Subject: Bionic arm for children, left side

We fit children who were born without a left hand, and we need a 3D-printed bionic prosthetic arm for them, about 100 a year. The first child's forearm ends shortly below the elbow. It is 47 mm across, and 60 mm of it can be held. The fit must take up 4 mm of slack as the limb changes, and the arm must stay on against a pull of 25 N.

One muscle controls the hand, through three stick-on electrodes with 4 mm studs. The child wants to make a fist, point, show a V and give an OK sign, so the fingers must move separately. The hand should hold a 0.5 kg bottle in a wrapped grasp and close within 1.5 seconds. The other hand sets the wrist, a quarter turn each way, and it must then stay put.

Limits: 400 mm from elbow rim to fingertips, 170 mm from wrist to fingertips, 120 mm across the forearm, 800 g in all. One charge lasts an 8-hour day. The child will lean on the open hand or knock it, with up to 50 N for a few seconds, on the knuckles or on a single fingertip. It will also fall from a table, 1 m high. Sweat will reach it.

It must be impossible to run the arm while it charges. No single fault may drive more than 0.05 mA through the child, the direct-current limit of IEC 60601-1.

Looks matter: it should be armour, not a medical aid, and a child should be able to take the armour off without tools.

We are a small 3D-printing workshop. We can't keep injection moulds at this number, and volunteers assemble the arms with hand tools.

# The design

**1. What the loads ask**

- Bottle: 0.5 kg weighs 4.9 N. Squeezed from two sides at a friction of 0.3, it needs 4.9 / (2 × 0.3) = 8.2 N, or 2 N from each of four fingers.
- Lean: 50 N on a finger pad is 144 mm ahead of the wrist, so the wrist sees 7.2 N m. The middle joint, 45 mm behind the pad, sees 2.25 N m.
- Twist: 50 N on an outer knuckle, 22.5 mm off the axis, is 1.1 N m. Sideways on the thumb's tip, 74 mm below the axis, it is 3.7 N m.

**2. Five motors, all in the hand**

One motor for all fingers can't point or show a V, so each digit gets its own. Motors in the forearm would send five tendons through a wrist that turns 180 degrees, where they would twist round each other. With the motors in the hand, only two supply leads and one screened cable cross the wrist.

Four N20 gear motors lie lengthwise in the palm. They are 10 mm wide each, in a palm 54.4 mm wide. The thumb's motor lies crosswise in the thumb's base. The forearm is left for a 38 x 30 mm core with the battery, and behind it the cuff. The hand is 152 mm long and the whole arm 361 mm.

**3. One tendon bends a whole finger**

Rigid links would close each finger along one fixed path. A tendon lets the outer joints go on bending until they meet the bottle, whatever its shape.

- Pull: the motor gives 0.08 N m steadily on a spool of 3 mm radius, which is 27 N. About 85% is left after the steel guide rod, and it acts at 9 mm on the knuckle's drum: 0.20 N m.
- Need: 2 N, taken to act 40 mm from the knuckle, is 0.08 N m, and the springs take about 0.02 N m. That is half of what is there.
- Speed: a full stroke takes 14.1 + 7.8 + 3.3 = 25 mm of tendon, or 1.34 turns. At 84 rpm that is 0.96 s.
- Shaft: an acetal block carries the spool's far end and takes two thirds of the pull, which would otherwise hang on the gearbox's own bearing.
- Tendon: 0.5 mm braided polyethylene, good for 300 N. Ceramic eyelets line the mouths where it slides.

Steel torsion springs open the joints, and an elastic cord helps each knuckle. A finger of about 15.3 g with its weight 38 mm out asks 5.7 N mm, palm down. Spring and cord give an estimated 6.6 N mm, which is a thin margin.

**4. Finger joints that must survive a lean**

Soft printed hinges would twist under 2.25 N m, so every joint is a tongue in a fork. The outer joints turn on a brass pin, the knuckles on one steel rod. Bent backward, an open joint rests on a printed shoulder about 6.3 mm above the pin: 357 N on 16.6 mm² is 21 MPa. Sideways, the tongue's two cheeks have a section modulus of 76 mm³ at the pin and see 30 MPa. Printed ABS bears about 30 MPa, so even printed solid it would leave a lone finger no margin sideways. The first segments, which carry this tongue, are therefore PA12, which bears about 45 MPa. The forks of the middle joints and of the thumb's root are still ABS. They hold the pin on about 10 mm², where 357 N make 35 MPa, and at the thumb's root 2.5 N m make 39 MPa, so they too must become PA12 or get thicker cheeks and a longer pin.

**5. A wrist that locks by shape**

A friction wrist would need 110 N of grip at 10 mm radius to hold 1.1 N m. At a friction of 0.3 that is a standing clamp of some 370 N, which a printed neck would slowly lose by creep. Instead a 2 mm stainless bolt stands in one of seven notches, 30 degrees apart. It bears on about 9 mm² of the notch's flank, at 14 MPa. The thumb's 3.7 N m would make that 47 MPa, too much for printed ABS, so the bolt and its notches must be enlarged or doubled. The other hand draws its button back 4.5 mm with about 3 N. A sprung ring clicks at the same angles, so that a notch stands before the bolt. A lug ends the turn at 90 degrees each way and protects the leads.

The hand plugs in with a stepped stub, held by an acetal clip. The clip's groove weakens the stub, so a 10 x 8 mm aluminium tube is bonded inside. If it bore all 7.2 N m alone it would see 124 MPa, under half its yield strength. The plugs pass through its 8 mm bore.

**6. Holding a limb that changes**

A closed cuff with a foam liner leaves 47 mm for the limb. A split cuff would lose its stiff rim, so a padded panel slides inward by 5 mm through a window instead. With 20 N in the strap it presses with 35 N at first and 27.4 N at full travel. At a friction of 0.6 on both sides of the limb, the worse case holds 2 × 0.6 × 27.4 = 33 N.

**7. Armour without screws**

Two sleeves close round the core. Each has a steel keeper that meets a 60 x 10 x 3 mm magnet, and four hooks join the rims so that a flared plate can't lever a sleeve off. The hand's cover sits on two disc magnets and two snap beads. The lower sleeve is open over the strap, which is worked with the armour on.

**8. Supply and the child's safety**

The pack holds 7.4 V × 1.5 Ah = 11.1 Wh, or 11 hours at an assumed mean of 1 W. A changeover switch joins it either to the hand or to the charger, never to both. The electrodes plug into a board of their own on the cuff, with 100k in each line and no supply on it. The adapter gives 9.5 V within 3%, so 9.8 V at most. If that fell across the cable, the current would pass two of these resistors: 9.8 / 200k = 0.049 mA.

**9. How the pieces are made**

- Middle finger segments, fingertips, the thumb's base and tip, palm, shell and frame of the hand's cover, core, lock button and cuff: ABS, filament-printed. Holes for rods and bushes are drilled or reamed, since they must run true.
- Sleeves, wrist plate, detent ring, first finger segments and the thumb's middle piece: PA12, powder-printed. The armour's grooves stay sharp and its overhangs need no supports. In the digits, the holes for bushes are reamed here too, and loose powder is drilled out of the tendons' ways.
- Grip pads: silicone, pressed in a simple two-part mould. Their buttons strip out.
- Pins, bushes and spools: turned. Rods and the wrist's tube: sawn from stock. Springs: coiled.
- Retainer, keepers, bolt, clip, bearing blocks and foam: laser-cut from sheet. Circuit boards: from a board house.
- Bought: motors, battery, switch, socket, magnets, eyelets, screws, inserts, plugs, strap and electrodes.

**10. Assembly and service**

1. Lay the springs into the tongues, press the bushes through them, and pin the fingers together.
2. Knot the tendons on the spools. Lay four drives in the palm, screw down the retainer, and push in the guide rod. Set in the fingers, and push in the knuckle rod.
3. Fit the thumb with its drive to the palm cover. Thread the tendons and close the palm.
4. Plug in the motors and screw in the control board.
5. Fill the lower core: socket, switch, power board, battery, lock and detent. Close it, screw on and line the cuff, and add its panel, strap and electrode board.
6. Pass the two plugs through the stub, push in the hand, set the clip and plug in.
7. Bond the three pieces of the hand's cover together over their magnets. Plug in the electrodes, calibrate with the button on the control board, and put on the armour.

For service the armour comes off by hand. The battery lifts out on a keyed plug, but only once the clip, the cuff and the core's upper half are off. The hand comes off after two plugs and the clip.

**11. Check against the brief**

| Target | Verdict |
|---|---|
| Limb 47 mm across, 60 mm held | Met: 47.2 mm inside the liner, and as wide down to 60 mm; the last 2 mm narrow |
| One muscle, three electrodes with 4 mm studs | Snaps and sockets fit; the signal is to be tested |
| Length 400 mm, hand 170 mm | Met: 361 and 152 mm |
| Width 120 mm | Met: under 106 mm over the flared plates |
| Mass 800 g | Estimated at 700 g; to be weighed |
| 0.5 kg bottle | Met by the sums in a wrap with the motors on; grip surface, and the hold with the motors off, to be tested |
| Separate fingers, gestures | Met for closing: five drives; opening palm down has a thin margin, to be tested |
| Closing in 1.5 s | Met for a free hand: 0.96 s at 84 rpm |
| Wrist, 90 degrees each way, locked | Met, in steps of 30 degrees, for 50 N on a knuckle (14 MPa); missed for 50 N sideways on the thumb's tip |
| 50 N on the knuckles | Wrist tube and lock hold by the sums; to be tested |
| 50 N on one fingertip | Not met yet: the ABS forks (35 to 39 MPa at the pin) and the wrist's notches (47 MPa) must change. Stops, tongues and heels hold by the sums: backward 21 MPa at the finger joint, sideways 34 MPa at most, in PA12; the forks and the palm's walls have no sum sideways, to be worked out and tested |
| Slack 4 mm, pull 25 N | Slack met: 5 mm; pull 33 N at a friction of 0.6, to be tested on damp skin |
| 8-hour day | Met by the sum, 11 h; mean draw to be tested |
| No running while charging | Met by the switch |
| 0.05 mA | Met by the sum, 0.049 mA, if the resistors are within 1% |
| Armour off without tools | No tools needed; whether a child's strength is enough is to be tested |
| Fall from 1 m, sweat | To be tested |
| No injection moulds, hand tools | Met: only the grip pads need a mould, a simple one; the arm is pressed, screwed, soldered and glued by hand |

One weak spot I don't accept untested: sideways, a lone finger also sees an estimated 34 MPa in its heel. In ABS it would rely on the next finger taking a share, and a pointing finger may have none beside it. The thumb always stands alone: its pad is 50 mm from its root joint, so the tongue there, with the same 76 mm³, sees 2.5 N m and 33 MPa. So the four first segments, which have both the heel and the tongue, and the thumb's middle piece are PA12: 45 / 34 leaves a factor of 1.3 at the worst of these places. The palm's walls beside the heels stay ABS, the outer ones only 2.5 mm thick, and I have no sum for them. That sum must come before release; if they fail it, they must be thickened or printed in PA12. Before any arm goes to a child, 50 N sideways on a lone fingertip, and on the thumb's tip, must be tested, with an eye on the heel, the tongue, the fork and the palm's walls beside them.

Weak spots that I accept:
- If 50 N stayed on a fingertip, the printed core would slowly creep. The load may last seconds only.
- A pinch is light, an estimated 2.4 N, and the pads meet at a wide angle. The bottle needs a wrap.
- Once a motor stands still it is turned off, and gearbox friction holds the grip. This has to be tested; if the bottle slips, the controller must leave some current on.

design.py (build123d, millimetres) builds the pieces and their assembly, and ends with product, the parts list, where each made piece names the folder of its shop programs. Its other words: bodies: what moves as one, the first standing still; joins: how the copies of a body hold; joints: a tree, each at 0 in the pose drawn; flexible: thin and springy; stops: copies that meet at the end of a range; couples: gears, screws, belts and cables; followers: pushed along until they touch; springs: their two ends; cables: drawn only; order: each copy with the way it comes from, and how far; show: about six seconds of the product at work; stands: false if it is held, hung or bolted down; mounted: what a wall, door or bench holds; slings: cloth or cord fast to two bodies; yearly: how many are made in a year; spec: the ratings, loads, sizes and flows of such a product; drives: what moves each axis; tools: tool points with their payload. Part 1 of 4:

FILE: design.py
"""A child's myoelectric left arm: tendon-driven hand, battery core, cuff and magnetic armour.

The arm's own frame: X from elbow to fingertips, 0 at the palm's rear face; Y toward the little finger; Z out of the back of the hand.
"""

import functools
import math

from build123d import *


YEARLY = 100
PAYLOAD, HAND_FORCE = 0.5, 50  # kg in a wrap grasp; N with which a child leans on the hand
HELD_AT = 190
POSE = Pos(0, 0, HELD_AT) * Rot(90, 0, 0)
SIDES = (-1, 1)
UP = (Align.CENTER, Align.CENTER, Align.MIN)
DOWN = (Align.CENTER, Align.CENTER, Align.MAX)

# ---- Armour. A band is lofted through arches: (x at the rim, x at the crown, half width, height)
ARMOUR_FULL = 2.15  # how full an arch is: 2 is an ellipse
ARMOUR_WALL = 3.2
SEAM_W, SEAM_DEEP = 1.2, 1.9  # between two bands
BAND_EDGE = 1.2
SLEEVE_REAR, SLEEVE_FRONT = -207, -25.5
BANDS = [
    [(SLEEVE_REAR, SLEEVE_REAR, 31.6, 31.6), (-187, -189, 38.5, 35), (-168, -173, 42.5, 38.5)],  # elbow cap
    [(-168, -173, 40.5, 37.5), (-154, -158, 41.5, 39), (-140.5, -142.5, 42.5, 40)],
    [(-140.5, -142.5, 39.5, 38), (-127, -127, 40, 39), (-113, -112, 40.5, 39.5)],
    [(-113, -112, 37.5, 37), (-97, -95, 38, 38), (-81.5, -78.5, 38.5, 38.5)],
    [(-81.5, -78.5, 36.5, 35.5), (-66, -62, 36.7, 36.2), (-50.5, -46.5, 37, 36.5)],
    [(-50.5, -46.5, 31.5, 30), (-39, -37, 30.7, 29.3), (SLEEVE_FRONT, SLEEVE_FRONT, 31.5, 29.5)],  # narrow wrist band
]
LOWER_DEPTH = 34  # the lower sleeve repeats the bands, but keeps only a third of their height beyond this
SLEEVE_GAP = 0.4  # between the two sleeves
PLATE_BANDS = [
    [(-20, -26, 33, 32.5), (-5, -8, 33.5, 36), (9, 11.5, 34.5, 38.5)],
    [(9, 11.5, 33.5, 37), (32, 32, 33.5, 36), (55, 55, 29, 29.5)],  # nose
]
NOSE_EDGE = [(35.5, -1), (36, 10), (38, 18.5), (43, 25), (49.5, 28), (52, 32)]  # the nose is trimmed along this line (x, z)
# A wing flares from each side of a band: (x rear, x of the rear tip, x front, y of the root, y of the rear tip, y of the front tip, z of the root at the rear, z at the front)
WINGS = [
    (-200, -193.5, -168.6, 36, 53, 47, 5, 12),
    (-167.6, -164, -141.2, 39, 52.5, 48, 7.5, 13.5),
    (-140, -135, -113.2, 38.5, 51.5, 47, 8, 13),
    (-112.4, -104, -81.2, 36.5, 51, 43.5, 8, 14.5),
    (-80.6, -73.5, -50, 35.5, 49, 43, 7.5, 12),
]
PLATE_WINGS = [(-20.6, -12.5, 9.2, 32, 46, 39.5, 8, 14), (10.2, 10.6, 36.5, 32, 42.5, 38.5, 7, 9)]
WING_T, WING_CORNER, WING_EDGE, WING_BULGE = 2.6, 4, 1, 1.4
WING_BLEND = (6, 8)  # into the band: outward, upward
WING_TIP_Z, WING_DROOP = 2.6, 2  # top of the rear tip; how far the front tip lies under its root
# Line work, in plan: (corners, corner radius)
GROOVE_W, GROOVE_DEEP = 2.2, 1.7
SLEEVE_LINES = [
    ([(-44, 9.2), (-143, 9.8), (-160.5, 8.4), (-160.5, -8.4), (-143, -9.8), (-44, -9.2)], 8),
    ([(-44, 16), (-184, 16.6), (-184, -16.6), (-44, -16)], 16),
    *[([(-164, s * 21.2), (-121.5, s * 21.6), (-121.5, s * 28.4), (-127.5, s * 28.4)], 3.2) for s in SIDES],
]
NARROW_LINES = [([(-54, s * y), (-24, s * y)], 0) for s in SIDES for y in (8.7, 14.4)]
PLATE_LOOP = ([(-30, 6.9), (30.5, 7.6), (30.5, -7.6), (-30, -6.9)], 7.3)
PLATE_LINES = [
    [PLATE_LOOP, *[([(-30, s * 12.8), (14, s * 14.7)], 0) for s in SIDES]],
    [PLATE_LOOP, *[([(6, s * 12), (25.2, s * 12.4), (25.2, s * 18.6), (19.5, s * 18.6)], 2.9) for s in SIDES]],
]
DIAMOND = [(-195, 12.5), (-182.5, 22), (-187, 31), (-202, 19.5)]  # sunk into each side of the elbow cap

COLLAR_R, COLLAR_X = 28.6, (-31, -19)  # the sleeves end in a collar, on which the wrist plate turns
SADDLE_W, SADDLE_RIB, SADDLE_FLOOR, SADDLE_GAP = 18, 4, 2, 0.6  # inside each sleeve, it sits on the core's magnet frame
KEEPER_T, KEEPER_CORNER = 1.5, 1.5  # steel that a magnet pulls
# The rims catch each other in the middle of these bands, so that a wing can't lever a sleeve off its magnet
HOOK_BANDS, HOOK_W, HOOK_T, HOOK_BARB = (1, 4), 8, 1.4, 0.5
HOOK_INSET, HOOK_ROOT, HOOK_CATCH = 4.8, (6, 9), 5  # from the band's outside; above the rim; below it
SWITCH_OPENING = (-120, 26, 26, 7)  # in the lower sleeve, for the switch and the charging socket: x, length, width, corner
STRAP_OPENING = (-149, 24, 14)  # the lower sleeve is open from the elbow to here, so the strap is worked with the armour on: x, half width, corner
LEAD_EXIT_X, LEAD_EXIT_W, LEAD_EXIT_L = -200, 5, 12

# ---- Open frame over the knuckles. A strut is its thickness and rows of (x, y and z of one edge, y and z of the other)
FRAME_STRUTS = [
    (4, [(40, -12.5, 22.6, -17, 20.8), (54, -14.7, 22.6, -23.2, 19.8), (71, -17.5, 20, -28.9, 17), (85, -19.2, 16.4, -29.6, 14.2), (89.5, -20.4, 13.4, -27, 12.4)]),  # index side
    (4, [(40, 7, 23, 11, 22.6), (54, 9.4, 23, 16.2, 21.6), (69, 13, 20.4, 22, 18.4), (80, 17, 17.4, 24.8, 15.8), (84.5, 18.8, 14.6, 23, 13.8)]),  # little finger's side
]
FRAME_CHEEKS = [
    (2.4, [(44, -20, 20.2, -41.2, 1.6), (54, -25, 19.2, -39.2, 4.4), (71, -29.5, 16.2, -34.2, 5.4), (85, -29, 13.6, -30.2, 11.4)]),
    (2.4, [(44, 13, 22, 34.8, 5), (54, 21, 20.2, 35, 5.4), (69, 26, 17, 33, 7.6), (80, 24.6, 15, 28.6, 11.6)]),
]
FRAME_RAILS = [
    (3.6, [(28, -38.8, -2.6, -39.6, -3.2), (35, -39.6, -1, -44.4, -3), (44, -39.8, 2.4, -41.6, 0.8), (54, -38.6, 4.6, -39.6, 3.2), (71, -34.1, 6.2, -34.3, 4.6), (83, -30.8, 11, -31, 10.2), (88, -26.6, 13, -26.8, 12.6)]),
    (3.6, [(33, 35.6, 2.2, 36, 0.6), (44, 33.6, 5.8, 35, 3.2), (54, 33.6, 6.6, 34.6, 4.2), (69, 32.6, 8.6, 33.2, 7), (79, 29.2, 11.6, 29.6, 10.8), (83.5, 22.8, 14.2, 23.2, 13.8)]),
]
FRAME_CORNER = 2
FRAME_WINDOWS = [
    [(38, -17), (45, -22), (53, -26.4), (46.5, -38.4), (38, -40)],
    [(38, 12), (50, 16.5), (59, 20.6), (63.5, 27.4), (57.5, 32.6), (38, 33.4)],
]
FRAME_BAR = (3.2, [(19, 78, 16.6, 86.6, 13.8), (3, 78.2, 15.8, 83, 14.4), (-8, 74.8, 16.8, 82.8, 14.4), (-18, 72.6, 18, 82, 14.8)])  # across the knuckles: (-y, x and z of each edge)
FRAME_BEAD = (2, [(18.6, 86, 15, 86.6, 14.8), (3, 82.6, 15.6, 83.2, 15.4), (-8, 82.2, 15.6, 82.8, 15.4), (-17.6, 81.4, 16, 82, 15.8)])  # along the bar's front edge
FRAME_GUSSET = (2, [(64, 11.4, 20.8, 12.4, 20.8), (71, 9.8, 19.2, 12.6, 19), (79, 12.6, 16.8, 15.6, 16.8)])  # from the little finger's strut to the bar
FRAME_BRIDGE = ((36.5, 48.2), (-14, 12.5), (20.5, 24.6))  # under the nose, it sits on the shell's pads

# ---- Dark shell on the back of the hand, and the cover of the palm: (x, half width, z of the crown)
SKIRT_Z = -6  # where the two meet
SHELL_ROWS = [(0, 29, 18.6), (16, 29, 20), (34, 29.2, 20), (52, 31, 18.8), (63, 32, 17.2), (71, 32, 15.4)]
SHELL_FULL, SHELL_WALL, FLAP_WALL = 4, 1.6, 1.2
SHELL_RIDGE, SHELL_RIDGE_H = [(49, 4, 18.6), (56, 6.6, 19.6), (64, 7.2, 18.8), (72, 7, 16.2)], 7  # over the two middle knuckles: (x, half width, top)
COVER_ROWS = [(0, 29.6, -17.4), (4, 29, -18.3), (12, 30.2, -19.6), (24, 30.2, -18.4), (36, 30.4, -17.4), (47, 32.6, -18.6), (58, 32.8, -19.3), (65, 32.8, -19.3), (69, 32.8, -19.3)]
COVER_FULL, COVER_FLAP, COVER_FLAP_CORNER = 6, 28.7, 4  # beyond this half width it runs on beside the knuckles, and shuts the rods in
# Shell, frame and wrist plate are bonded into one cover. The frame's plugs shut its two magnets in behind a lip, through which a steel disc meets each
SHELL_MAGNET, MAGNET_PLAY, MAGNET_LIP, KEEPER_D = (8, 3), 0.1, 0.9, 6
PLUG_H, PLUG_NECK = 2, 4.4
PAD_D, PAD_Z = 9, 21.4  # pads on the shell, which the wrist plate and the frame sit on
PAD_PEG, GLUE_GAP = (6, 4), 0.1  # it goes on into the wrist plate: diameter, height
PRINT_SCATTER = 0.4  # room all round the pads and plugs, and each way along the front peg's slot
PLATE_POST_D, SHELL_POST_D = 12.4, 10.6
PLATE_PADS = [(8, 0), (26, 0)]
PLATE_RIB = [(8, 27), (47, 27), (47, 30.4), (32, 34.4), (8, 35)]  # ties their posts to the nose
FRAME_PADS = [(42, -7), (42, 7)]
SHELL_MAGNETS, SEAT_DEEP = [(56, -15), (56, 15)], 1  # their posts stand in two round seats of the palm
SEAT_RIM, SEAT_RIM_EDGE = 13, 0.3  # a raised rim stands round each seat
SKIRT_BEAD = ((20, 32), -3.6, 0.4)  # inside each skirt, it snaps into a groove of the palm: x, z, depth

# ---- Screws and fits
PLAY = 0.2  # between printed pieces that slide together
M2_HOLE, M2_HEAD_ROOM, M25_HOLE, M25_HEAD_ROOM = 2.4, 4.3, 2.9, 5
DRILL_POINT = 118
HAND_INSERT, CORE_INSERT, INSERT_ROOM = (2, 3), (2.5, 4), 1
CORD_SCREW, CORD_PILOT = (1.7, 5), 1.3  # tapping screws on which the cords end

# ---- Hinge, the same in all digits. Its frame: the pin on Y, X toward the tip, Z to the back
HINGE_R = 5  # the fork's round end, and from the pin to the palm side
HINGE_ROOM, HINGE_ROOF, HINGE_SEAM = 5.4, 5.3, 0.5
# 50 N on one pad are 2.3 N m at a middle joint: backward 21 MPa on the stop, sideways 30 MPa in the tongue's two cheeks before the next finger takes a share
TONGUE_W, FORK_GAP, HINGE_END = 9, 9.4, 4.95  # tongue and fork both end in this radius
STOP_PAD = [(4.4, HINGE_ROOF), (4.4, 6.1), (2, 7.6)]  # an open joint rests on it, right across the fork's roof: (half width, z)
TIP_RANGE, TIP_LUG, TIP_LUG_GAP = 45, 6.6, 5  # two lugs of this radius on the tongue stop a tip, so that it meets things with its pad
PIN_D, PIN_L, PIN_HEAD, PIN_LAND, PIN_DIMPLE = 2.53, 13.5, 4.4, 0.2, 1.6
PIN_LEAD = (0.3, 0.5)  # its tip's taper: inward, along
PIN_KNURL = (0.6, 2, 0.1)  # it bites in the fork's far cheek: from the tip, to, depth
PRESS_HOLE, RUN_HOLE = 2.5, 2.7
BUSH_D, BUSH_HOLE, BUSH_LEAD = 4.02, 4, 0.2  # lightly pressed through a tongue and shut in by the fork, it holds the spring in place and runs on the pin
ROD_D, ROD_L, ROD_HOLE, ROD_RUN_HOLE, ROD_CHAMFER = 2, 62, 2.05, 2.1, 0.3  # knuckle pin and tendon guide
ROD_MIDDLE, ROD_MIDDLE_HOLE, ROD_LEAD = 4, 2.3, 0.4  # no drill reaches this near the middle, so the hole is printed wider there
SPRING_WIRE, SPRING_R, SPRING_PITCH, SPRING_SPLAY = 0.4, 2.5, 0.43, 35  # each leg rises to the roof at this angle
# (turns, preload, width of its slot): 2.5 and 4.5 N mm open; shut 6.5 and 7.1 N mm, which is about 1200 MPa at most with the wire's curvature
JOINT_SPRING, KNUCKLE_SPRING = (6, 55, 3.2), (9, 150, 4.5)
THUMB_SPRING = (JOINT_SPRING[0], 80, JOINT_SPRING[2])  # more preload at the thumb's root, where no elastic cord helps to lift the digit
SPRING_DROP = 0.28  # the legs press the coil down until it hangs on the bush
SPRING_LEG = (HINGE_ROOF + SPRING_DROP - (SPRING_R + SPRING_WIRE / 2) * math.cos(math.radians(SPRING_SPLAY))) / math.sin(math.radians(SPRING_SPLAY))
TENDON_D, TENDON_Z, TENDON_WAY = 0.5, -3.05, 1.6  # braided polyethylene, good for 300 N
EYELET, EYELET_SEAT = (2, 1, 3), 2.05  # ceramic, in each mouth where the tendon slides: outside, bore, length
TENDON_RIDE = TENDON_Z - (EYELET[1] - TENDON_D) / 2  # every joint bends it toward the palm, so it lies on that side of an eyelet
# A covered elastic cord helps each knuckle's spring: it is stretched by 10% open and 60% shut, and pulls with 0.2 to 0.6 N
EXTENSOR_D, EXTENSOR_Z, EXTENSOR_X, EXTENSOR_WAY = 0.8, 4, 52.4, 1.8
EXTENSOR_EYE = (1, 2)  # its knot seats on this: diameter, length
EXTENSOR_NOTCH = (2, 1.2)  # width, height

# ---- Fingers. Rows: (x from a pin, half width, back, palm side)
FINGER_PITCH = 15
FINGERS = {name: (k - 1.5) * FINGER_PITCH for k, name in enumerate(("index", "middle", "ring", "little"))}
KNUCKLE_X, KNUCKLE_Z = 65, -7
FIRST_PIN = (35.7, 3.8)  # the middle joint, from the knuckle
MIDDLE_L = 27
REST = (8, 5, 4)  # the open hand's bend at each joint
FINGER_RANGE = (90, 90, TIP_RANGE)
FINGER_FULL, FINGER_WIDEST = (2.5, 4.4), 0.45  # a section is widest at this share of its height
FIRST_ROWS = [(-33, 6.2, 8.3, -5.3), (-25, 6.6, 8.8, -5.3), (-14, 6.7, 8.8, -5.3), (-3, 6.6, 8.4, -5.3), (6, 6.4, 7.8, -5.3)]
MIDDLE_ROWS = [(-6, 6.7, 7.8, -5.3), (1, 6.9, 8.3, -5.3), (13, 6.8, 8.6, -5.3), (24, 6.6, 8.2, -5.3), (33, 6.4, 7.6, -5.3)]
TIP_ROWS = [(-6, 6.7, 7.7, -5.3), (0, 6.9, 8.1, -5.3), (6, 6.8, 8.2, -5.3), (12, 6.2, 7.6, -4.9), (17, 5.3, 6.7, -3.5), (21, 4, 5.5, -1.7), (23.6, 2.5, 4.2, -0.1), (24.8, 0.9, 2.8, 1.2)]
HEEL_W, HEEL_GAP, HEEL_EDGE = 11.4, 12, 1.4
HEEL_BACK, HEEL_TOP = 145, 11.5  # where the heel's back leaves its round hub, and where it meets the finger
HEEL_R, HEEL_FROM = 10, -110  # the heel is a drum about the knuckle; this end of it meets the palm when the finger is shut
HEEL_BLEND, HEEL_TAIL = 4, [(22, 1.3), (27, 5.5)]  # it blends into the finger's palm side, and runs out there
KNUCKLE_ARM, HEEL_SLOT = 9, (3, 14, 5.8)  # the tendon's radius on the drum; the slot that it runs in: width, front, top
CROSS_PIN, CROSS_PIN_HOLE = (2, 8), 2.05  # the tendon turns round it from the drum into the finger
CROSS_PIN_AT = (KNUCKLE_ARM + (CROSS_PIN[0] + TENDON_D) / 2, 3)
SIDE_RELIEF = 11  # within this radius of the knuckle, the finger is no wider than its heel
ANCHOR_X, ANCHOR_Z, ANCHOR_ROOM = 8.4, -2.2, 3.8  # the tendon is tied round this screw, and clamped under its head
GRIP_PAD_AT = Pos(18.2, 0, -1.2) * Rot(0, 160, 0)  # its floor, on the slope of the tip; it reaches the tip's end
GRIP_PAD_ROWS = [(0, 7, 4.2), (1.3, 7, 4.2), (2.2, 6, 3.4), (2.7, 3.8, 2)]  # (height, half length, half width)
GRIP_STUD, GRIP_STUDS = [(1.1, 0), (1.1, -1.2), (1.5, -1.4), (1.2, -2.4)], (-2.2, 2.8)  # two buttons on its back hold it in

# ---- Thumb. A frame is (x, y, z, turned about Z, sloping down)
THUMB_ROOT = (20, -33, -29, 20, 62)
THUMB_PIN = (33.3, 10.8)  # the tip joint, from the root joint
THUMB_REST, THUMB_RANGE = 22, (60, TIP_RANGE)
THUMB_BASE_ROWS = [((20, -25, SKIRT_Z - 0.4, 0, 90), 14.2, 18.5, -18.4), ((20, -27, -16, 4, 90), 14.2, 18.5, -18.6), ((18, -29.4, -22.4, 14, 80), 12, 15.6, -13)]
THUMB_FORK_ROWS = [(0, 8.3, 16.5, -5.3), (5.8, 7.8, 16.2, -5.2)]
THUMB_ROWS = [(-6, 8, 16, -5.2), (0, 8.1, 16.4, -5.2), (7, 8, 17, -5), (16, 7.7, 18, -0.4), (26, 7.2, 18.9, 4.6), (33, 7, 19.2, 5.4), (40, 6.6, 18.6, 5.6)]
THUMB_FULL = (2.6, 3.2)
THUMB_TIP_WIDER = 1.04
# The thumb's drive lies in its base, along the root's hinge. Sizes run from the root: toward the fingers, into the palm
THUMB_DRUM, THUMB_WALL = 8, 1.6
THENAR, THENAR_CORNER, THENAR_EDGE = ((-3, 23.5), (5, 44.5)), 7, 3  # the ball of the thumb, round the drive
THUMB_SCREW = (32.6, -10.3)
THUMB_EYELETS = (-0.6, 0.7)  # how far each is sunk, as its way meets the hinges at a slant
THUMB_SEAT_Z, THUMB_PEG = -16.6, 6  # two pegs of the base stand in the palm cover

# ---- Palm chassis
PALM_L, PALM_TOP, PALM_BOTTOM, PALM_EDGE, BLOCK_EDGE = 71, 11, -14.8, 3, 4.8
PALM_WAIST, PALM_EARS, PALM_BLOCK = 27.2, 29, 31  # half widths
EARS_TO, BLOCK_FROM, KNUCKLES_FROM = 17, 46, 57
PALM_WALL, BLOCK_BOTTOM = 2.4, -17.5
BLOCK_TOP, BOARD_RIM_TO = 10.1, 50.6  # the knuckle block lies lower than the rim round the board
PALM_RAIL = (6.6, 1.6, 0.5)  # a groove along each side: z, width, depth
KNUCKLE_CLEFT = (7, 2.4, 3.4)  # in the block's front edge, between two knuckles: length, width, depth
WRIST_WALL = 4.6  # under the board the rear wall is this thick, as it takes the stub's bending
BOARD_X, BOARD_Z, BOARD_SIZE = 26, 8, (46, 42, 1.6)
BOARD_HOLES = [(x, y) for x in (-19.5, 19.5) for y in (-17.5, 17.5)]
BOARD_NOTCH = (8, 10)  # at the wrist edge, for the supply and electrode leads
BOARD_FLOOR, BOARD_LEDGE, BOARD_ROOM, BOARD_CORNER, BOARD_HOLE = 4.6, 8.4, 0.5, 1, 2.2
# Mouths of the board's sockets: (x, y, the way that each faces); those of the motors are on the underside
SUPPLY_SOCKET, EMG_SOCKET = (-14.3, 4.2, 180), (-14.3, -4, 180)
MOTOR_SOCKETS = {**{name: (2, (k - 1.5) * 10.2, 180) for k, name in enumerate(FINGERS)}, "thumb": (-16.6, 6.6, 270)}
# Plugs of the JST PH and SH series: (ways, pitch, width, height, wires from the board, length of the nose)
SUPPLY_PLUG, EMG_PLUG, MOTOR_PLUG = (2, 2, 5.8, 4.5, 2.6, 0), (3, 1, 5, 2.8, 1.5, 0.4), (6, 1, 8, 2.8, 1.5, 0.4)
PLUG_OUT = 1.8
LEAD_SLOT = (8, 42)  # in the floor, ahead of the encoders' boards, so that their magnets stay covered: length, width
THUMB_LEAD_SLOT = (8.6, 3.4)  # for the thumb's plug, between the middle motors
CHUTE = ((PALM_WALL, 9.8), (-2.4, 2.4), (-3.8, PALM_TOP))  # from the wrist's bore up to the board; a plug passes it on edge

# ---- Drives
MOTOR_W, MOTOR_H, MOTOR_GEARS, MOTOR_CAN, MOTOR_BACK = 12, 10, 9, 15, 32  # N20 gear motor with encoder
MOTOR_SHAFT, MOTOR_FLAT, MOTOR_SHAFT_L, MOTOR_BOSS, MOTOR_BOSS_H, MOTOR_HOLES = 3, 2.5, 10, 4, 0.8, 9
MOTOR_ENCODER = 26.5  # from the face to the encoder's board
ENCODER_MAGNET, ENCODER_ROOM = 7.6, (8.6, 0.7)  # it spins on the motor's rear shaft, clear of a recess in the seat's end wall: width, gap
MOTOR_RPM, MOTOR_STEADY, MOTOR_PEAK = 84, 0.08, 0.1  # N m at the gearbox's shaft: at 0.33 A, and at the bridges' limit of 0.39 A
MOTOR_Z, MOTOR_FACE, MOTOR_PLAY = -3, 40.5, 0.15
MOTOR_Y = dict(zip(FINGERS, (-20, -8.5, 8.5, 20)))
BULKHEAD = 1.6
SPOOL_D, SPOOL_L, SPOOL_HUB, SPOOL_FLANGE, SPOOL_DRUM, SPOOL_BORE = 9, 7, 3.8, 0.8, 5.5, 3.02
SPOOL_EYE, SPOOL_EYE_R, SPOOL_KNOT, SPOOL_BREAK = 0.8, 3.2, (1.6, 2), 0.2  # the knot lies in a counterbore of the hub
SPOOL_R = (SPOOL_DRUM + TENDON_D) / 2
SPOOL_ON = 2  # from the motor's face
DRUM_AT = SPOOL_ON + (SPOOL_HUB + SPOOL_L - SPOOL_FLANGE) / 2
# The spool's far end runs in a block of the gearbox's section, which takes two thirds of the tendon's pull
JOURNAL, JOURNAL_L, BEARING_BORE, BEARING_ON, BEARING_T = 5, 3.2, 5.08, 9.2, 3
DRIVE_END = BEARING_ON + BEARING_T + 2 * MOTOR_PLAY
SET_SCREW = (2, 3)
BAY_Z, RETAINER_T, RETAINER_CORNER, RETAINER_EYE = MOTOR_Z - MOTOR_W / 2, 2, 1.5, 3
RETAINER_Z = BAY_Z - RETAINER_T
GUIDE = (MOTOR_FACE + DRUM_AT + (ROD_D + TENDON_D) / 2, RETAINER_Z - ROD_D / 2)  # the rod that turns the tendons toward the fingers; it also carries the retainer's front
GUIDE_PASSES = 0.85  # the share of the pull that is left after a quarter turn round it, or through an eyelet
GUIDE_LUG = (46.4, 2)  # it carries the rod's middle: x, half width
RETAINER_SCREWS = [(28.5, 0), (36, 0)]
COVER_SCREWS = [(5, 24.8), (42.5, 0)]
THUMB_LONG_SCREW = (5, -24.8)  # it goes on through the cover into the thumb's base
SHORT_SCREW_L, COVER_SCREW_L, COVER_BOSS = 5, 16, 6

# ---- Wrist
STUB_D, STUB_L, SPIGOT_D, SPIGOT_L = 20, 9, 14.5, 24
STUB_LEAD, SPIGOT_LEAD, NECK_LEAD = 0.5, 0.6, (1.2, 0.8)  # lead-in chamfers
STUB_ROOT, GROOVE_CORNER = 0.6, 0.4  # radii
WRIST_PLAY, WRIST_RANGE = 0.4, 90
# An aluminium tube, bonded in, carries the spigot's bending past the clip's groove; the plugs pass its bore. With 120 N on the knuckles
# or 50 N on the pads it bears 90 MPa, and the stub's root 11 MPa
WRIST_TUBE, WRIST_BORE, WRIST_TUBE_X = 10, 8, (-22.5, 1.5)
# A lug on the lower neck runs in a groove of the palm. It ends the turn, so that the leads can't be wrung, and makes both halves of the neck carry a lean
LUG_HALF, LUG_R, LUG_L = 25, 10.3, 3
# A sprung ring clicks into the spigot's end every 30 degrees, with 0.1 N m, and so brings a notch before the lock's bolt
DETENTS, DETENT_RIDGES, DETENT_DEEP, DETENT_FLANK, DETENT_BLUNT = 12, 6, 1, 42, 0.25
DETENT_T, DETENT_KEY, DETENT_TRAVEL = 2.4, (19, 3), 1.2  # its keys: across both, thickness
DETENT_PILOT = (11.2, 2.5)  # the spring sits on it: diameter, length
DETENT_SPRING, DETENT_FITTED = {"wire": 1, "outer": 13.6, "active_coils": 2, "free_length": 10.4}, 7.4  # 8 N
DETENT_SLACK = DETENT_SPRING["free_length"] - DETENT_FITTED + WRIST_PLAY  # with the hand off the ring lies so much further forward, and its spring is unloaded
DETENT_FACE = -SPIGOT_L - PLAY
DETENT_SEAT, DETENT_WALL = DETENT_FACE - DETENT_T - DETENT_FITTED, 1.8
CLIP_X, CLIP_T, CLIP_GROOVE, CLIP_SLOT = -14, 1.5, 12.4, 18.2
CLIP_LEG, CLIP_THROAT, CLIP_FOOT, CLIP_PLAY, CLIP_LEAD = 2, 11.2, -6, 0.15, (1, 3.3)  # the legs' tips spread from the throat
CLIP_ARCH, CLIP_TAB = 11, (8, 16.5, 1)  # it arches over a bridge in the slot, and is pulled by a tab: width, top, corner
NECK_DRAIN = 5.5  # a short slot in the lower half
NECK_NOTCH = (-5.5, 9, 6, 0.7)  # a U in the neck's back, with a round boss in it: x, width, the boss's diameter, depth
BOLT_T, BOLT_R, BOLT_PLAY, BOLT_LEAD = 2, (7.6, 10), 0.15, 0.4
BOLT_X, BOLT_TRAVEL, NOTCH_DEEP = (-20.5, -5.2), 4.5, 4.2
BOLT_POST, BOLT_HEAD, BOLT_PILOT = (3, 16), (2, 11.1), (4.4, 1.6)  # length and top of the button's post and of the spring's seat; length and height of the spring's pilot
BUTTON_X, BUTTON_D, BUTTON_H, BUTTON_EDGE = -10, 9, 4.4, 1
BUTTON_SPRING, BUTTON_FITTED, BUTTON_SPRING_R = {"wire": 0.35, "outer": 3.6, "active_coils": 8, "free_length": 12}, 9.6, 9.3
BUTTON_SEAT = BOLT_X[0] - BUTTON_FITTED

# ---- Battery core
CORE_X, CORE_W, CORE_H, CORE_R, CORE_WALL = (-136, -19), 38, 30, 11, 2.4
CORE_SHOULDER, CORE_REAR_EDGE = 6, 2
NECK_D, NECK_CORNER, NECK_BLEND = 26, 9, 3
CUFF_BOSS, INSERT_VENT = 7, 2
CORE_CHEEK = 15.4  # the side walls thicken to this inner half width: they locate the battery, and carry the hand's bending
CORE_SCREWS = [(x, s * 14.5) for x in (-31, -123) for s in SIDES]
CORE_BOSS, CORE_SCREW_L, CORE_GRIP = 7.5, 8, 4
LIP_X, LIP_W, LIP_H = (-117, -37), 1.1, 1.6
BAR_MAGNET, BAR_X, FRAME_RIM, FRAME_Z = (60, 10, 3), -74, 2, 17.4
CORE_SLOT = (-130, 3.3, 20, 1.2)  # across the upper half: x, length, width, depth
CORE_WINDOW = (-114, 6, 11)  # the screened cable enters by it: x, length, width
BUNG_SQUEEZE, BUNG_SLIT = 0.3, 0.5  # a slit bung of closed-cell foam shuts the window against sweat
SOCKET_X, SOCKET_WELL, SOCKET_Z = -113.5, 11, 14
SWITCH_X, SWITCH_CUT, SWITCH_RIM, SWITCH_DEPTH, SWITCH_PANEL, SWITCH_TILT = -124.5, (13.5, 8.5), (15, 10.5, 1.5), 10.5, 2, 11
SOCKET_NECK, SOCKET_FLATS, SOCKET_LEN, SOCKET_PANEL = 8, 7.3, 12, 2  # M8 x 0.75 socket for a 3.5 x 1.35 plug
BATTERY, BATTERY_X, FOAM_T = (56, 30, 19.2), -73.3, 3  # it lifts out from between two strips of foam and two pads at its ends, which stick to the core
BATTERY_FOAM, END_FOAM, END_ROOM = (36, 10, 2), (26, 12, 2), 2.4  # length, width and corner; what an end pad is squeezed to
BATTERY_WALL_TOP, BATTERY_WALL_NOTCH = 6.4, (14, 4)  # a wall stands across each end; the leads dip through the front one: width, z
BATTERY_Z = -BATTERY[2] / 2
BATTERY_WALLS = [BATTERY_X + s * ((BATTERY[0] + CORE_WALL) / 2 + END_ROOM) for s in SIDES]
# The power board, over the switch and the charging socket: fuse and charger. No wire is soldered to it
POWER_BOARD_X, POWER_BOARD_Z, POWER_BOARD_POST = -118, 5, 5.6
POWER_BOARD = [(11.4, 13.2), (-0.8, 13.2), (-3, 10.4), (-11.2, 10.4), (-11.2, 4), (-15.2, 4)]  # (x, half width)
POWER_BOARD_HOLES = [(0.4, -9.6), (-12.4, 0)]
PACK_SOCKET, HARNESS_SOCKET, HARNESS_SOCKET_H = (11.4, -7.4), (5, 9.8), 6  # their mouths: one on top, facing the battery; one upright on the underside
PACK_PLUG, HARNESS_PLUG = (3, 2, 7.8, 4.5, 2.6, 0), (5, 2, 11.8, 4.5, 0, 0)  # JST PH
PACK_SOCKET_ROOM, POWER_BOARD_LEDGE = (8.4, 9.2, 12.8), (1.8, 14.2)  # in the lid: length, width, top; under the board's front edge: length, width
SPANNER_GAP = 9.4  # in the middle of that ledge, so that a box spanner reaches the socket's nut
HARNESS_PINS = ("switch", "off", "jack plus", "jack minus", "hand minus")  # from the rear

CUFF_REAR, CUFF_R, CUFF_WALL, CUFF_TAPER = -209, 28, 2.4, -156
CUFF_NOSE, CUFF_NOSE_R, CUFF_FLOOR, CUFF_FLOOR_R = -132.4, 23, -143.4, 20
CUFF_RIM_R, CUFF_INNER_R, CUFF_OUTER_R, CUFF_NOSE_EDGE = 0.8, 6, 20, 1  # blends
CUFF_SCREWS = [(y, z) for y in (-8, 8) for z in (-6.5, 6.5)]
# A padded panel slides in a window on the cuff's palm side, clear of the liner, until its ears meet the cuff. 20 N in the strap, drawn back through
# its buckle, press it on the limb with 35 N at first and 27 N at the end: at a friction of 0.6 the arm bears a pull of 33 N or more
PANEL_X, PANEL_HALF, PANEL_CORNER, PANEL_GAP = (-195, -155), 20, 5, 0.4
PANEL_PROUD, PANEL_CROWN, PANEL_TRAVEL = 8, 20, 5
PANEL_EDGE, WINDOW_EDGE = 17.5, (18.4, 1.2)  # the long edges are blunted: from this far off the axis; the window's by this much
PANEL_EAR, PANEL_PAD = (3, 12), (36, 92)  # length and width; length and angle
PANEL_LOOP = ((36, 52), 1.8, 1.6)  # the strap runs through it, so that the panel can't get lost: angles, room, wall
STRAP_X, STRAP_T = (-185, -165), 1.2
BUCKLE, BUCKLE_AT, STRAP_TAIL = (25, 8, 1.6), -38, 28  # its size; angles on the panel's crown, between which the tail laps back
LINER_X, LINER_WRAP, LINER_T = (CUFF_REAR + 1.5, CUFF_TAPER - 0.5), 356, 2
LINER_BAND, LINER_BACK = 11.5, 242  # only a band at the rim goes all round; beside the window the liner spans this angle
# The electrodes' board lies on the cuff's nose, outside the core and away from all supply lines: their socket, and a guard resistor in each line
GUARD_X, GUARD_Z, GUARD_SIZE, GUARD_HOLE, GUARD_RIM = -139, 23, (12, 26), (0, 10.2), (1.6, 1.2)
LEAD_SOCKET, SCREENED_SOCKET = (0, -12.2, 270), (5.2, 3.6, 0)
LEAD_PLUG = (3, 1.25, 5, 4, 2.2, 0)  # JST GH, which fits no socket of the supply
LEAD_GRIP, LEAD_GRIP_X, LEAD_GRIP_D = (-29.6, -4.4), (-194, -189), 2.2  # a split eye for the electrode lead
LEAD_COLLAR = (3.6, 3)  # shrunk on the lead, it bears on the eye and takes a pull: diameter, length
POWER_WIRE, EMG_WIRE, FINE_WIRE, SCREENED_CABLE, TWIST_PITCH = 1.3, 1, 0.7, 2, 24
# A comb on the battery's rear wall pinches the leads to the hand, so that the wrist can't pull on their joints
COMB_SLOTS = {"hand plus": (4.2, POWER_WIRE), "hand minus": (6.8, POWER_WIRE), "screened": (0, SCREENED_CABLE)}  # y, the lead's diameter
COMB_Y, COMB_TOP, COMB_Z, COMB_PINCH = (-2.6, 8.8), 12.2, 10.6, 0.85
HANGING_LEAD = [(-166, -150, 0), (-172, -132, 0), (-188, -125, 0), (-196.5, -109, 0), (-195.5, -94, 0), (-199, -74, -1), (-202.6, -52, -3), (-201, -36, -3.6), (-198.4, -30.8, -4.2)]
LEAD_BY_CUFF = [(-180, -31, -4.2), (-165, -31.2, -1), (-152, -29, 9), (-143, -24, 20)]
# The harness's loops beside the switch and the jack, long enough to plug it in with the board lifted
HARNESS_WAYS = {
    "switch": [(-118, 9.7, -7), (-121.4, 9, -8.6), (-123.4, 8.4, -4.6), (-121.6, 4.5, -1.4)],
    "off": [(-115.6, 9, -7), (-118.2, 4.4, -8.6), (-119, 0, -6.5), (-119.8, -3.4, -2)],
    "jack plus": [(-112.6, 9.6, -7), (-110, 6, -9), (-108.2, 3, -6), (-109, 1, -0.8)],
    "jack minus": [(-111, 9.2, -4.4), (-113, 6.8, -5.6), (-115.4, 5.2, -3), (-115.2, 4.2, 0)],
    "hand minus": [(-109, 10.4, -5.5), (-111.5, 12.8, -7.4), (-114.5, 14.3, -4), (-115, 14.6, 4), (-114, 13.4, 8.3), (-110.5, 8.6, 10.2)],
    "hand plus": [(-126, 8, 0), (-128.2, 11.4, 3), (-128.2, 11.6, 6.6), (-126, 9, 9.6), (-118, 5.2, 10.4)],
}
ELECTRODE_D = 24
ELECTRODES = [(-158, -22), (-132, 0), (-150, 26)]


# ---- Sketches and bodies that several pieces share


def polar(radius, angle):
    return radius * math.cos(math.radians(angle)), radius * math.sin(math.radians(angle))


def superellipse(angle, full):
    """The point of the unit superellipse in that direction."""
    c, s = polar(1, angle)
    return polar((abs(c) ** full + abs(s) ** full) ** (-1 / full), angle)


def arch(x_rim, x_crown, half, high, full=ARMOUR_FULL, base=0):
    """A half section across X that stands on z = base; it leans if the crown's x differs from the rim's."""
    unit = [superellipse(a, full) for a in range(0, 181, 15)]
    points = [Vector(x_rim + (x_crown - x_rim) * v, half * u, base + high * v) for u, v in unit]
    rise = Vector(x_crown - x_rim, 0, high) * math.radians(15)
    bow = Edge.make_spline(points, [rise, -rise], parameters=list(range(len(points))), scale=False)
    return Face(Wire([bow, Edge.make_line(points[-1], points[0])]))


def oval(plane, half, top, bottom, full=(2, 2), mid=None):
    """A closed section on plane: half as wide along its x, from bottom to top along its y, widest at mid; full above and below."""
    mid = (top + bottom) / 2 if mid is None else mid
    unit = [superellipse(a, full[not 0 <= a <= 180]) for a in range(-90, 270, 15)]
    points = [plane.from_local_coords((half * u, mid + v * (top - mid if v > 0 else mid - bottom))) for u, v in unit]
    return Face(Wire([Edge.make_spline(points, periodic=True, parameters=list(range(len(points) + 1)))]))


def slot(plane, a, b, thick):
    """A flat section with round edges, whose centres are a and b."""
    a, b = Vector(a), Vector(b)
    with BuildSketch(plane) as section:
        SlotCenterPoint((a + b) / 2, b, thick)
    return section.sketch


def outline(corners, radius=0, plane=Plane.XY):
    """A polygon with rounded corners; a corner's third number is a radius of its own."""
    with BuildSketch(plane) as shape:
        with BuildLine():
            Polyline([c[:2] for c in corners], close=True)
        make_face()
        for corner in corners:
            if r := corner[2] if len(corner) > 2 else radius:
                fillet(shape.vertices().sort_by_distance(corner[:2])[0], r)
    return shape.sketch


def stroke(corners, radius):
    """A groove in plan, with round ends."""
    if len(corners) == 2:
        return slot(Plane.XY, *corners, GROOVE_W)
    with BuildLine() as path:
        FilletPolyline(corners, radius=radius)
    return Face(Wire(path.edges()).offset_2d(GROOVE_W / 2))


def span(x, y, z, mode=Mode.ADD):
    """A box between two values along each axis, in the part being built."""
    with Locations(tuple((a + b) / 2 for a, b in (x, y, z))):
        Box(*(abs(b - a) for a, b in (x, y, z)), mode=mode)


def bore(a, b, d, mode=Mode.SUBTRACT):
    """A round hole (or, with Mode.ADD, a boss) from a to b, in the part being built."""
    way = Vector(b) - Vector(a)
    with Locations(Plane(a, z_dir=way).location):
        Cylinder(d / 2, way.length, align=UP, mode=mode)


def both(half):
    return -half, half


def band_end(row, middle, move, inset):
    """The arch at one end of a band, moved along X on the band's own slope and smaller all round by inset."""
    run = move / (middle[1] - row[1])
    return arch(row[0] + move, row[1] + move, *(v + (w - v) * run - inset for v, w in zip(row[2:], middle[2:])))


def band(rows, inset, rear, front):
    """The body of one band, smaller all round by inset; rear and front move its ends along X."""
    first, middle, last = rows
    with BuildPart() as body:
        loft([band_end(first, middle, rear, inset), arch(*middle[:2], *(v - inset for v in middle[2:])), band_end(last, middle, front, inset)])
    return body.part


def armour_band(rows, lines, sunk):
    """A band with round edges, its line work and its sunk fields."""
    back = SEAM_W / 2 + BAND_EDGE
    with BuildPart() as plate:
        add(band(rows, 0, back, -back))
        for row, way in ((rows[0], 1), (rows[-1], -1)):
            quarter = [polar(BAND_EDGE, a) for a in (0, 45, 90)]
            loft([band_end(row, rows[1], way * (back - dx), BAND_EDGE - dr) for dx, dr in quarter])
        if lines:
            with BuildPart(mode=Mode.PRIVATE) as relief:
                for pattern in [*(stroke(*line) for line in lines), *(outline(field, 1) for field in sunk)]:
                    extrude(pattern, amount=60, dir=(0, 0, 1))
                add(band(rows, GROOVE_DEEP, -4, 4), mode=Mode.SUBTRACT)
            add(relief.part, mode=Mode.SUBTRACT)
    return plate.part


@functools.cache
def wing(x0, x_tip, x1, root, y0, y1, z0, z1):
    """One flared plate, on the side of +Y: it sweeps out of its band, droops at the rear and stands out level at the front."""
    inner, outer = root - 5, y0 + 3
    rear, front = (x0 - 1, z0, WING_TIP_Z), (x1 + 1, z1, z1 - WING_DROOP)
    middle = [(a + b) / 2 + more for a, b, more in zip(rear, front, (0, 0, WING_BULGE))]
    sections = []
    for x, z_root, z_tip in (rear, middle, front):
        a, b, c, d = (Vector(x, y, z_root + (z_tip - z_root) * (y - root) / (y0 - root)) for y in (inner, root, root + WING_BLEND[0], outer))
        top = Edge.make_bezier(a + (0, 0, WING_BLEND[1]), b, b, c, d)
        under = [d, d - (0, 0, WING_T), a - (0, 0, WING_T), top @ 0]
        sections.append(Face(Wire([top, *(Edge.make_line(p, q) for p, q in zip(under, under[1:]))])))
    with BuildPart() as plate:
        loft(sections)
        plan = [(x0, inner + 1, 0), (x0, root + 1), (x_tip, y0), (x1, y1), (x1, inner + 1, 0)]
        extrude(outline(plan, WING_CORNER), amount=30, both=True, mode=Mode.INTERSECT)
        top = max(plate.faces(), key=lambda f: f.normal_at().Z)
        fillet([e for e in top.edges() if e.center().Y > inner + 1.1], WING_EDGE)
    return plate.part


def armour(bands, lines, wings, diamonds=()):
    """A shell of shingled bands, open below, with a wing on each side of some."""
    with BuildPart() as shell:
        for k, rows in enumerate(bands):
            add(armour_band(rows, lines[k], diamonds if k == 0 else ()))
            if k:  # the floor of the seam
                x_rim, x_crown, half, high = rows[0]
                loft([arch(x_rim + dx, x_crown + dx, half - SEAM_DEEP, high - SEAM_DEEP) for dx in both(SEAM_W + BAND_EDGE)])
        for row in wings:
            add([wing(*row), wing(*row).mirror(Plane.XZ)])
        for k, rows in enumerate(bands):
            add(band(rows, ARMOUR_WALL, -1.5 * ARMOUR_WALL, 1 if k == len(bands) - 1 else -ARMOUR_WALL), mode=Mode.SUBTRACT)
    return shell.part


def strut(thick, rows, across=Plane.YZ, ruled=True):
    with BuildPart() as bar:
        loft([slot(across.offset(at), (a, b), (c, d), thick) for at, a, b, c, d in rows], ruled=ruled)
    return bar.part


def dome(rows, full, base, grow=0):
    """A body of arches that stand or hang on z = base, larger all round by grow."""
    ends = {0: -grow, len(rows) - 1: grow}
    with BuildPart() as body:
        loft([arch(x + ends.get(k, 0), x + ends.get(k, 0), half + grow, math.copysign(abs(crown - base) + grow, crown - base), full, base) for k, (x, half, crown) in enumerate(rows)])
    return body.part


def bar_x(x, half, z, radius, mode=Mode.ADD):
    """A bar along X with round long edges, in the part being built."""
    extrude(outline([(-half, z[0]), (half, z[0]), (half, z[1]), (-half, z[1])], radius, Plane.YZ.offset(x[0])), amount=x[1] - x[0], dir=(1, 0, 0), mode=mode)


def across(profile, width, mode=Mode.ADD):
    """A profile in XZ, drawn out to both sides of its plane, in the part being built."""
    extrude(profile, amount=width / 2, both=True, mode=mode)


def sector(radius, start, end, plane=Plane.XY):
    """A slice of a disc, between two angles."""
    with BuildSketch(plane) as shape:
        with BuildLine():
            arc = CenterArc((0, 0), radius, start, end - start)
            Polyline(arc @ 1, (0, 0), arc @ 0)
        make_face()
    return shape.sketch


def rectangle(u, v, radius=0, plane=Plane.XY):
    """Between two values along each axis of the plane."""
    return outline([(u[0], v[0]), (u[1], v[0]), (u[1], v[1]), (u[0], v[1])], radius, plane)


def about(middle, size):
    return middle - size / 2, middle + size / 2


def side_rails(x, section, mode=Mode.ADD):
    """A polygon of (y, z), on both sides of the arm, drawn along X in the part being built."""
    for side in SIDES:
        extrude(outline([(side * y, z) for y, z in section], plane=Plane.YZ.offset(x[0])), amount=x[1] - x[0], dir=(1, 0, 0), mode=mode)


def insert_hole(at, way, insert):
    """For a heat-set insert (thread, length), with room under it."""
    bore(at, Vector(at) + Vector(way) * (insert[1] + INSERT_ROOM), insert[0] + 1)


def spot(place, *point):
    """A point of a placed piece, in the frame that it is placed in."""
    return (place * Pos(*point)).position


# ---- Covers


def saddle(bands):
    """In a sleeve: a tray that fits over the core's magnet frame, with the pocket of the steel keeper, on a rib in each of these bands."""
    long, wide = (v + 2 * FRAME_RIM + 2 * PLAY for v in BAR_MAGNET[:2])
    x0, x1 = BAR_X - long / 2 - FRAME_RIM, BAR_X + long / 2 + FRAME_RIM
    top = FRAME_Z + KEEPER_T + SADDLE_FLOOR
    with BuildPart() as tray:
        span((x0, x1), both(SADDLE_W / 2), (CORE_H / 2 + SADDLE_GAP, top))
        for rear, _, front in bands:
            span((rear[1] + 6, front[1] - 2.4), both(SADDLE_RIB / 2), (top, front[3] - ARMOUR_WALL + 0.6))
        span((BAR_X - long / 2, BAR_X + long / 2), both(wide / 2), (0, FRAME_Z), Mode.SUBTRACT)
        with Locations((BAR_X, 0, FRAME_Z)):
            Box(BAR_MAGNET[0] + 2 * PLAY, BAR_MAGNET[1] + 2 * PLAY, KEEPER_T, align=UP, mode=Mode.SUBTRACT)
    return tray.part


def sleeve_half(bands, lines, wings, diamonds):
    with BuildPart() as sleeve:
        add(armour(bands, lines, wings, diamonds))
        with BuildSketch(Plane.YZ.offset(COLLAR_X[0])):
            Circle(COLLAR_R)
            Circle(COLLAR_R - CORE_WALL, mode=Mode.SUBTRACT)
            split(bisect_by=Plane.XZ, keep=Keep.BOTTOM)
        extrude(amount=COLLAR_X[1] - COLLAR_X[0])
        add(saddle(bands[3:5]))
    return sleeve.part


HOOKS = [(about(BANDS[k][1][0], HOOK_W), BANDS[k][1][2] - HOOK_INSET) for k in HOOK_BANDS]  # (x, the catch's inner face)


def make_upper_sleeve():
    lines = [SLEEVE_LINES] * (len(BANDS) - 1) + [NARROW_LINES]
    with BuildPart() as sleeve:
        add(sleeve_half(BANDS, lines, WINGS, [[(x, s * y) for x, y in DIAMOND] for s in SIDES]))
        for x, y in HOOKS:  # the barb slopes both ways, so that a hand pulls it off
            (low, high), wall, face, end = HOOK_ROOT, y + HOOK_INSET / 2, y - PLAY / 2, -HOOK_CATCH - 3
            barb = [(face, PLAY / 4 - HOOK_CATCH), (y + HOOK_BARB, -HOOK_CATCH - HOOK_BARB - PLAY / 4), (y + HOOK_BARB, end + 2), (y - HOOK_BARB, end)]
            side_rails(x, [(face - HOOK_T, high), (wall, high), (wall, low), (face, low), *barb, (face - HOOK_T, end)])
    return sleeve.part

def make_lower_sleeve():
    """Built with its crown up, and turned over on the arm"""
    bands = [[(*row[:3], min(row[3], LOWER_DEPTH + (row[3] - LOWER_DEPTH) / 3)) for row in rows] for rows in BANDS]
    with BuildPart() as sleeve:
        add(sleeve_half(bands, [()] * len(bands), (), ()))
        split(bisect_by=Plane.XY.offset(SLEEVE_GAP))
        for x, y in HOOKS:  # the upper sleeve's rim stands on these catches
            side_rails(x, [(y, 0), (y + HOOK_INSET - 1.2, 0), (y + HOOK_INSET - 1.2, HOOK_CATCH), (y, HOOK_CATCH)])
        with BuildSketch(Plane.XY.offset(CORE_H)):
            with Locations((SWITCH_OPENING[0], 0)):
                RectangleRounded(*SWITCH_OPENING[1:])
        extrude(amount=CORE_H / 2, both=True, mode=Mode.SUBTRACT)
        front, half, corner = STRAP_OPENING
        extrude(rectangle((CUFF_REAR - corner, front), both(half), corner), amount=2 * CUFF_R, dir=(0, 0, 1), mode=Mode.SUBTRACT)
        with BuildSketch(Plane.XZ):
            with Locations((LEAD_EXIT_X, 0)):
                SlotOverall(LEAD_EXIT_L, LEAD_EXIT_W, rotation=90)
        extrude(amount=-45, mode=Mode.SUBTRACT)
    return sleeve.part


def make_keeper():
    with BuildPart() as strip:
        with BuildSketch():
            RectangleRounded(*BAR_MAGNET[:2], KEEPER_CORNER)
        extrude(amount=KEEPER_T)
    return strip.part


def make_keeper_disc():
    with BuildPart() as disc:
        Cylinder(KEEPER_D / 2, KEEPER_T, align=UP)
    return disc.part


def pad_seat(x, y):
    """Fits over a pad of the back shell."""
    bore((x, y, PAD_Z - 2), (x, y, PAD_Z), PAD_D + 2 * PRINT_SCATTER)


def make_wrist_plate():
    with BuildPart() as plate:
        add(armour(PLATE_BANDS, PLATE_LINES, PLATE_WINGS))
        with BuildSketch(Plane.XZ):
            with BuildLine():
                Spline(NOSE_EDGE)
                Polyline(NOSE_EDGE[-1], (60, 40), (60, NOSE_EDGE[0][1]), NOSE_EDGE[0])
            make_face()
        extrude(amount=50, both=True, mode=Mode.SUBTRACT)
        across(outline(PLATE_RIB, plane=Plane.XZ), SADDLE_RIB / 2)
        for x, y in PLATE_PADS:  # posts
            bore((x, y, PAD_Z - 1), (x, y, PLATE_BANDS[1][1][3] - ARMOUR_WALL + 1.6), PLATE_POST_D, Mode.ADD)
            pad_seat(x, y)
        with BuildSketch(Plane.XY.offset(PAD_Z)):  # a hole for the rear peg, a slot for the front one
            with Locations(PLATE_PADS[0]):
                Circle(PAD_PEG[0] / 2 + GLUE_GAP)
            with Locations(PLATE_PADS[1]):
                SlotCenterToCenter(2 * PRINT_SCATTER, PAD_PEG[0] + 2 * GLUE_GAP)
        extrude(amount=PAD_PEG[1] + PLAY, mode=Mode.SUBTRACT)
    return plate.part


def shell_flap(grow):
    """It reaches down over the knuckle block on the thumb's side."""
    wall = FLAP_WALL + PLAY + grow
    with BuildPart() as flap:
        bar_x((BLOCK_FROM - wall, KNUCKLES_FROM + grow), PALM_BLOCK + wall, (PALM_BOTTOM, PALM_TOP + wall), BLOCK_EDGE + wall)
        span((0, PALM_L), (-40, -PALM_WAIST + 1), (SKIRT_Z + 1, PALM_TOP + 3), Mode.INTERSECT)
    return flap.part


SEAT_Z = PALM_TOP - SEAT_DEEP
MAGNET_Z = SEAT_Z + MAGNET_LIP


def make_hand_frame():
    with BuildPart() as frame:
        for cheek in FRAME_CHEEKS:
            add(strut(*cheek))
        for window in FRAME_WINDOWS:
            extrude(outline(window, FRAME_CORNER), amount=40, both=True, mode=Mode.SUBTRACT)
        for bar in [*FRAME_STRUTS, *FRAME_RAILS, FRAME_GUSSET]:
            add(strut(*bar))
        for bar in (FRAME_BAR, FRAME_BEAD):
            add(strut(*bar, Plane.XZ, ruled=False))
        span(*FRAME_BRIDGE)
        add([dome(SHELL_ROWS, SHELL_FULL, SKIRT_Z, 2 * PLAY), shell_flap(PLAY)], mode=Mode.SUBTRACT)
        for x, y in FRAME_PADS:
            pad_seat(x, y)
        foot = MAGNET_Z + SHELL_MAGNET[1] + GLUE_GAP
        for x, y in SHELL_MAGNETS:
            bore((x, y, foot), (x, y, foot + PLUG_H), SHELL_MAGNET[0] - 2 * PRINT_SCATTER, Mode.ADD)
            bore((x, y, foot), (x, y, PAD_Z), PLUG_NECK, Mode.ADD)
    return frame.part


def make_back_shell():
    base = SKIRT_Z + PLAY
    with BuildPart() as shell:
        add(dome(SHELL_ROWS, SHELL_FULL, base))
        for y in (FINGERS["middle"], FINGERS["ring"]):
            loft([oval(Plane.YZ.offset(x).shift_origin((x, y, 0)), half, top, top - SHELL_RIDGE_H) for x, half, top in SHELL_RIDGE])
        split(bisect_by=Plane.YZ.offset(PALM_L), keep=Keep.BOTTOM)
        for x, y in PLATE_PADS + FRAME_PADS:
            bore((x, y, PALM_TOP), (x, y, PAD_Z), PAD_D, Mode.ADD)
        for x, y in PLATE_PADS:
            bore((x, y, PAD_Z), (x, y, PAD_Z + PAD_PEG[1]), PAD_PEG[0], Mode.ADD)
        with BuildPart(mode=Mode.SUBTRACT):
            add(dome(SHELL_ROWS, SHELL_FULL, base, -SHELL_WALL))
            for x, y in SHELL_MAGNETS:
                bore((x, y, PALM_TOP), (x, y, PAD_Z), SHELL_POST_D)
        # Its skirts reach down into the palm's waist, and locate it
        for x in ((-1, EARS_TO + PLAY), (BLOCK_FROM - PLAY, PALM_L + 1)):
            span(x, both(40), (base - 1, PALM_TOP), Mode.SUBTRACT)
        add(shell_flap(0))
        bar_x((BLOCK_FROM - PLAY, PALM_L), PALM_BLOCK + PLAY, (PALM_BOTTOM, PALM_TOP), BLOCK_EDGE, Mode.SUBTRACT)
        bar_x((0, BLOCK_FROM), PALM_WAIST + PLAY, (PALM_BOTTOM, PALM_TOP + PLAY), PALM_EDGE + PLAY, Mode.SUBTRACT)
        for x, y in SHELL_MAGNETS:
            bore((x, y, SEAT_Z), (x, y, PALM_TOP + 1), SHELL_POST_D, Mode.ADD)
            bore((x, y, MAGNET_Z), (x, y, PAD_Z), SHELL_MAGNET[0] + MAGNET_PLAY)
            bore((x, y, SEAT_Z), (x, y, MAGNET_Z), KEEPER_D + 2 * PLAY)
        x, z, deep = SKIRT_BEAD
        side_rails(x, [(PALM_WAIST - deep, z), (PALM_WAIST - deep + 1.2, z - 1.2), (PALM_WAIST - deep + 1.2, z + 1.2)])
        for y in FINGERS.values():  # for the extensor cords
            span((PALM_L - 4, PALM_L + 1), (y - EXTENSOR_NOTCH[0] / 2, y + EXTENSOR_NOTCH[0] / 2), (PALM_TOP - 1, PALM_TOP + EXTENSOR_NOTCH[1]), Mode.SUBTRACT)
    return shell.part


# ---- Digits


def thumb_frame(x, y, z, turn, slope):
    return Pos(x, y, z) * Rot(0, 0, turn) * Rot(0, slope, 0) * Rot(180, 0, 0)


FIRST_AXIS = Pos(FIRST_PIN[0], 0, FIRST_PIN[1]) * Rot(0, REST[0], 0)  # along the first segment, at its outer pin
FIRST_END = FIRST_AXIS * Rot(0, REST[1], 0)  # each joint's frame, in the segment before it
MIDDLE_END = Pos(MIDDLE_L, 0, 0) * Rot(0, REST[2], 0)
THUMB_AT = thumb_frame(*THUMB_ROOT)
THUMB_END = Pos(THUMB_PIN[0], 0, THUMB_PIN[1]) * Rot(0, THUMB_REST, 0)
TENDON_IN, TENDON_OUT = (HINGE_ROOM, 0, TENDON_Z), (-HINGE_ROOM, 0, TENDON_Z)
THUMB_PLAN = Pos(*THUMB_ROOT[:2], 0) * Rot(0, 0, THUMB_ROOT[3])  # level, with Y along the root's hinge
THUMB_MOTOR_Z = RETAINER_Z - MOTOR_H / 2  # it lies flat under the retainer
THUMB_DRIVE = THUMB_PLAN * Plane((THUMB_DRUM, DRUM_AT, THUMB_MOTOR_Z), x_dir=(0, 0, -1), z_dir=(0, -1, 0)).location


def mouth(at, toward, sunk=0):
    """The frame of an eyelet at one end of a straight way: its Z points into the way."""
    return Plane(at, x_dir=(0, 1, 0), z_dir=Vector(toward) - Vector(at)).offset(sunk).location


CROSS_PIN_TOP = (CROSS_PIN_AT[0], 0, CROSS_PIN_AT[1] + (CROSS_PIN[0] + TENDON_D) / 2)
FIRST_WAY, MIDDLE_WAY, THUMB_WAY = ((start, spot(end, *TENDON_OUT)) for start, end in ((CROSS_PIN_TOP, FIRST_END), (TENDON_IN, MIDDLE_END), (TENDON_IN, THUMB_END)))
FIRST_MOUTHS = [mouth(*FIRST_WAY[::-1])]
MIDDLE_MOUTHS = [mouth(*MIDDLE_WAY), mouth(*MIDDLE_WAY[::-1])]
THUMB_MOUTHS = [mouth(*THUMB_WAY, THUMB_EYELETS[0]), mouth(*THUMB_WAY[::-1], THUMB_EYELETS[1])]


def digit_section(place, half, back, palm, full=FINGER_FULL):
    return oval(Plane(place * Plane.YZ.location), half, back, palm, full, palm + (back - palm) * FINGER_WIDEST)


def digit_body(rows, place=Pos(), full=FINGER_FULL, flat=True):
    """A segment before its joints are cut; flat: it has a flat along its palm side."""
    with BuildPart() as body:
        loft([digit_section(place * Pos(x, 0, 0), *sizes, full) for x, *sizes in rows])
        if flat:
            split(bisect_by=Plane(place * Pos(0, 0, -HINGE_R)))
    return body.part


def spring_slot(spring=JOINT_SPRING):
    span((-HINGE_ROOM, HINGE_ROOM), both(spring[2] / 2), (-9, HINGE_ROOF))
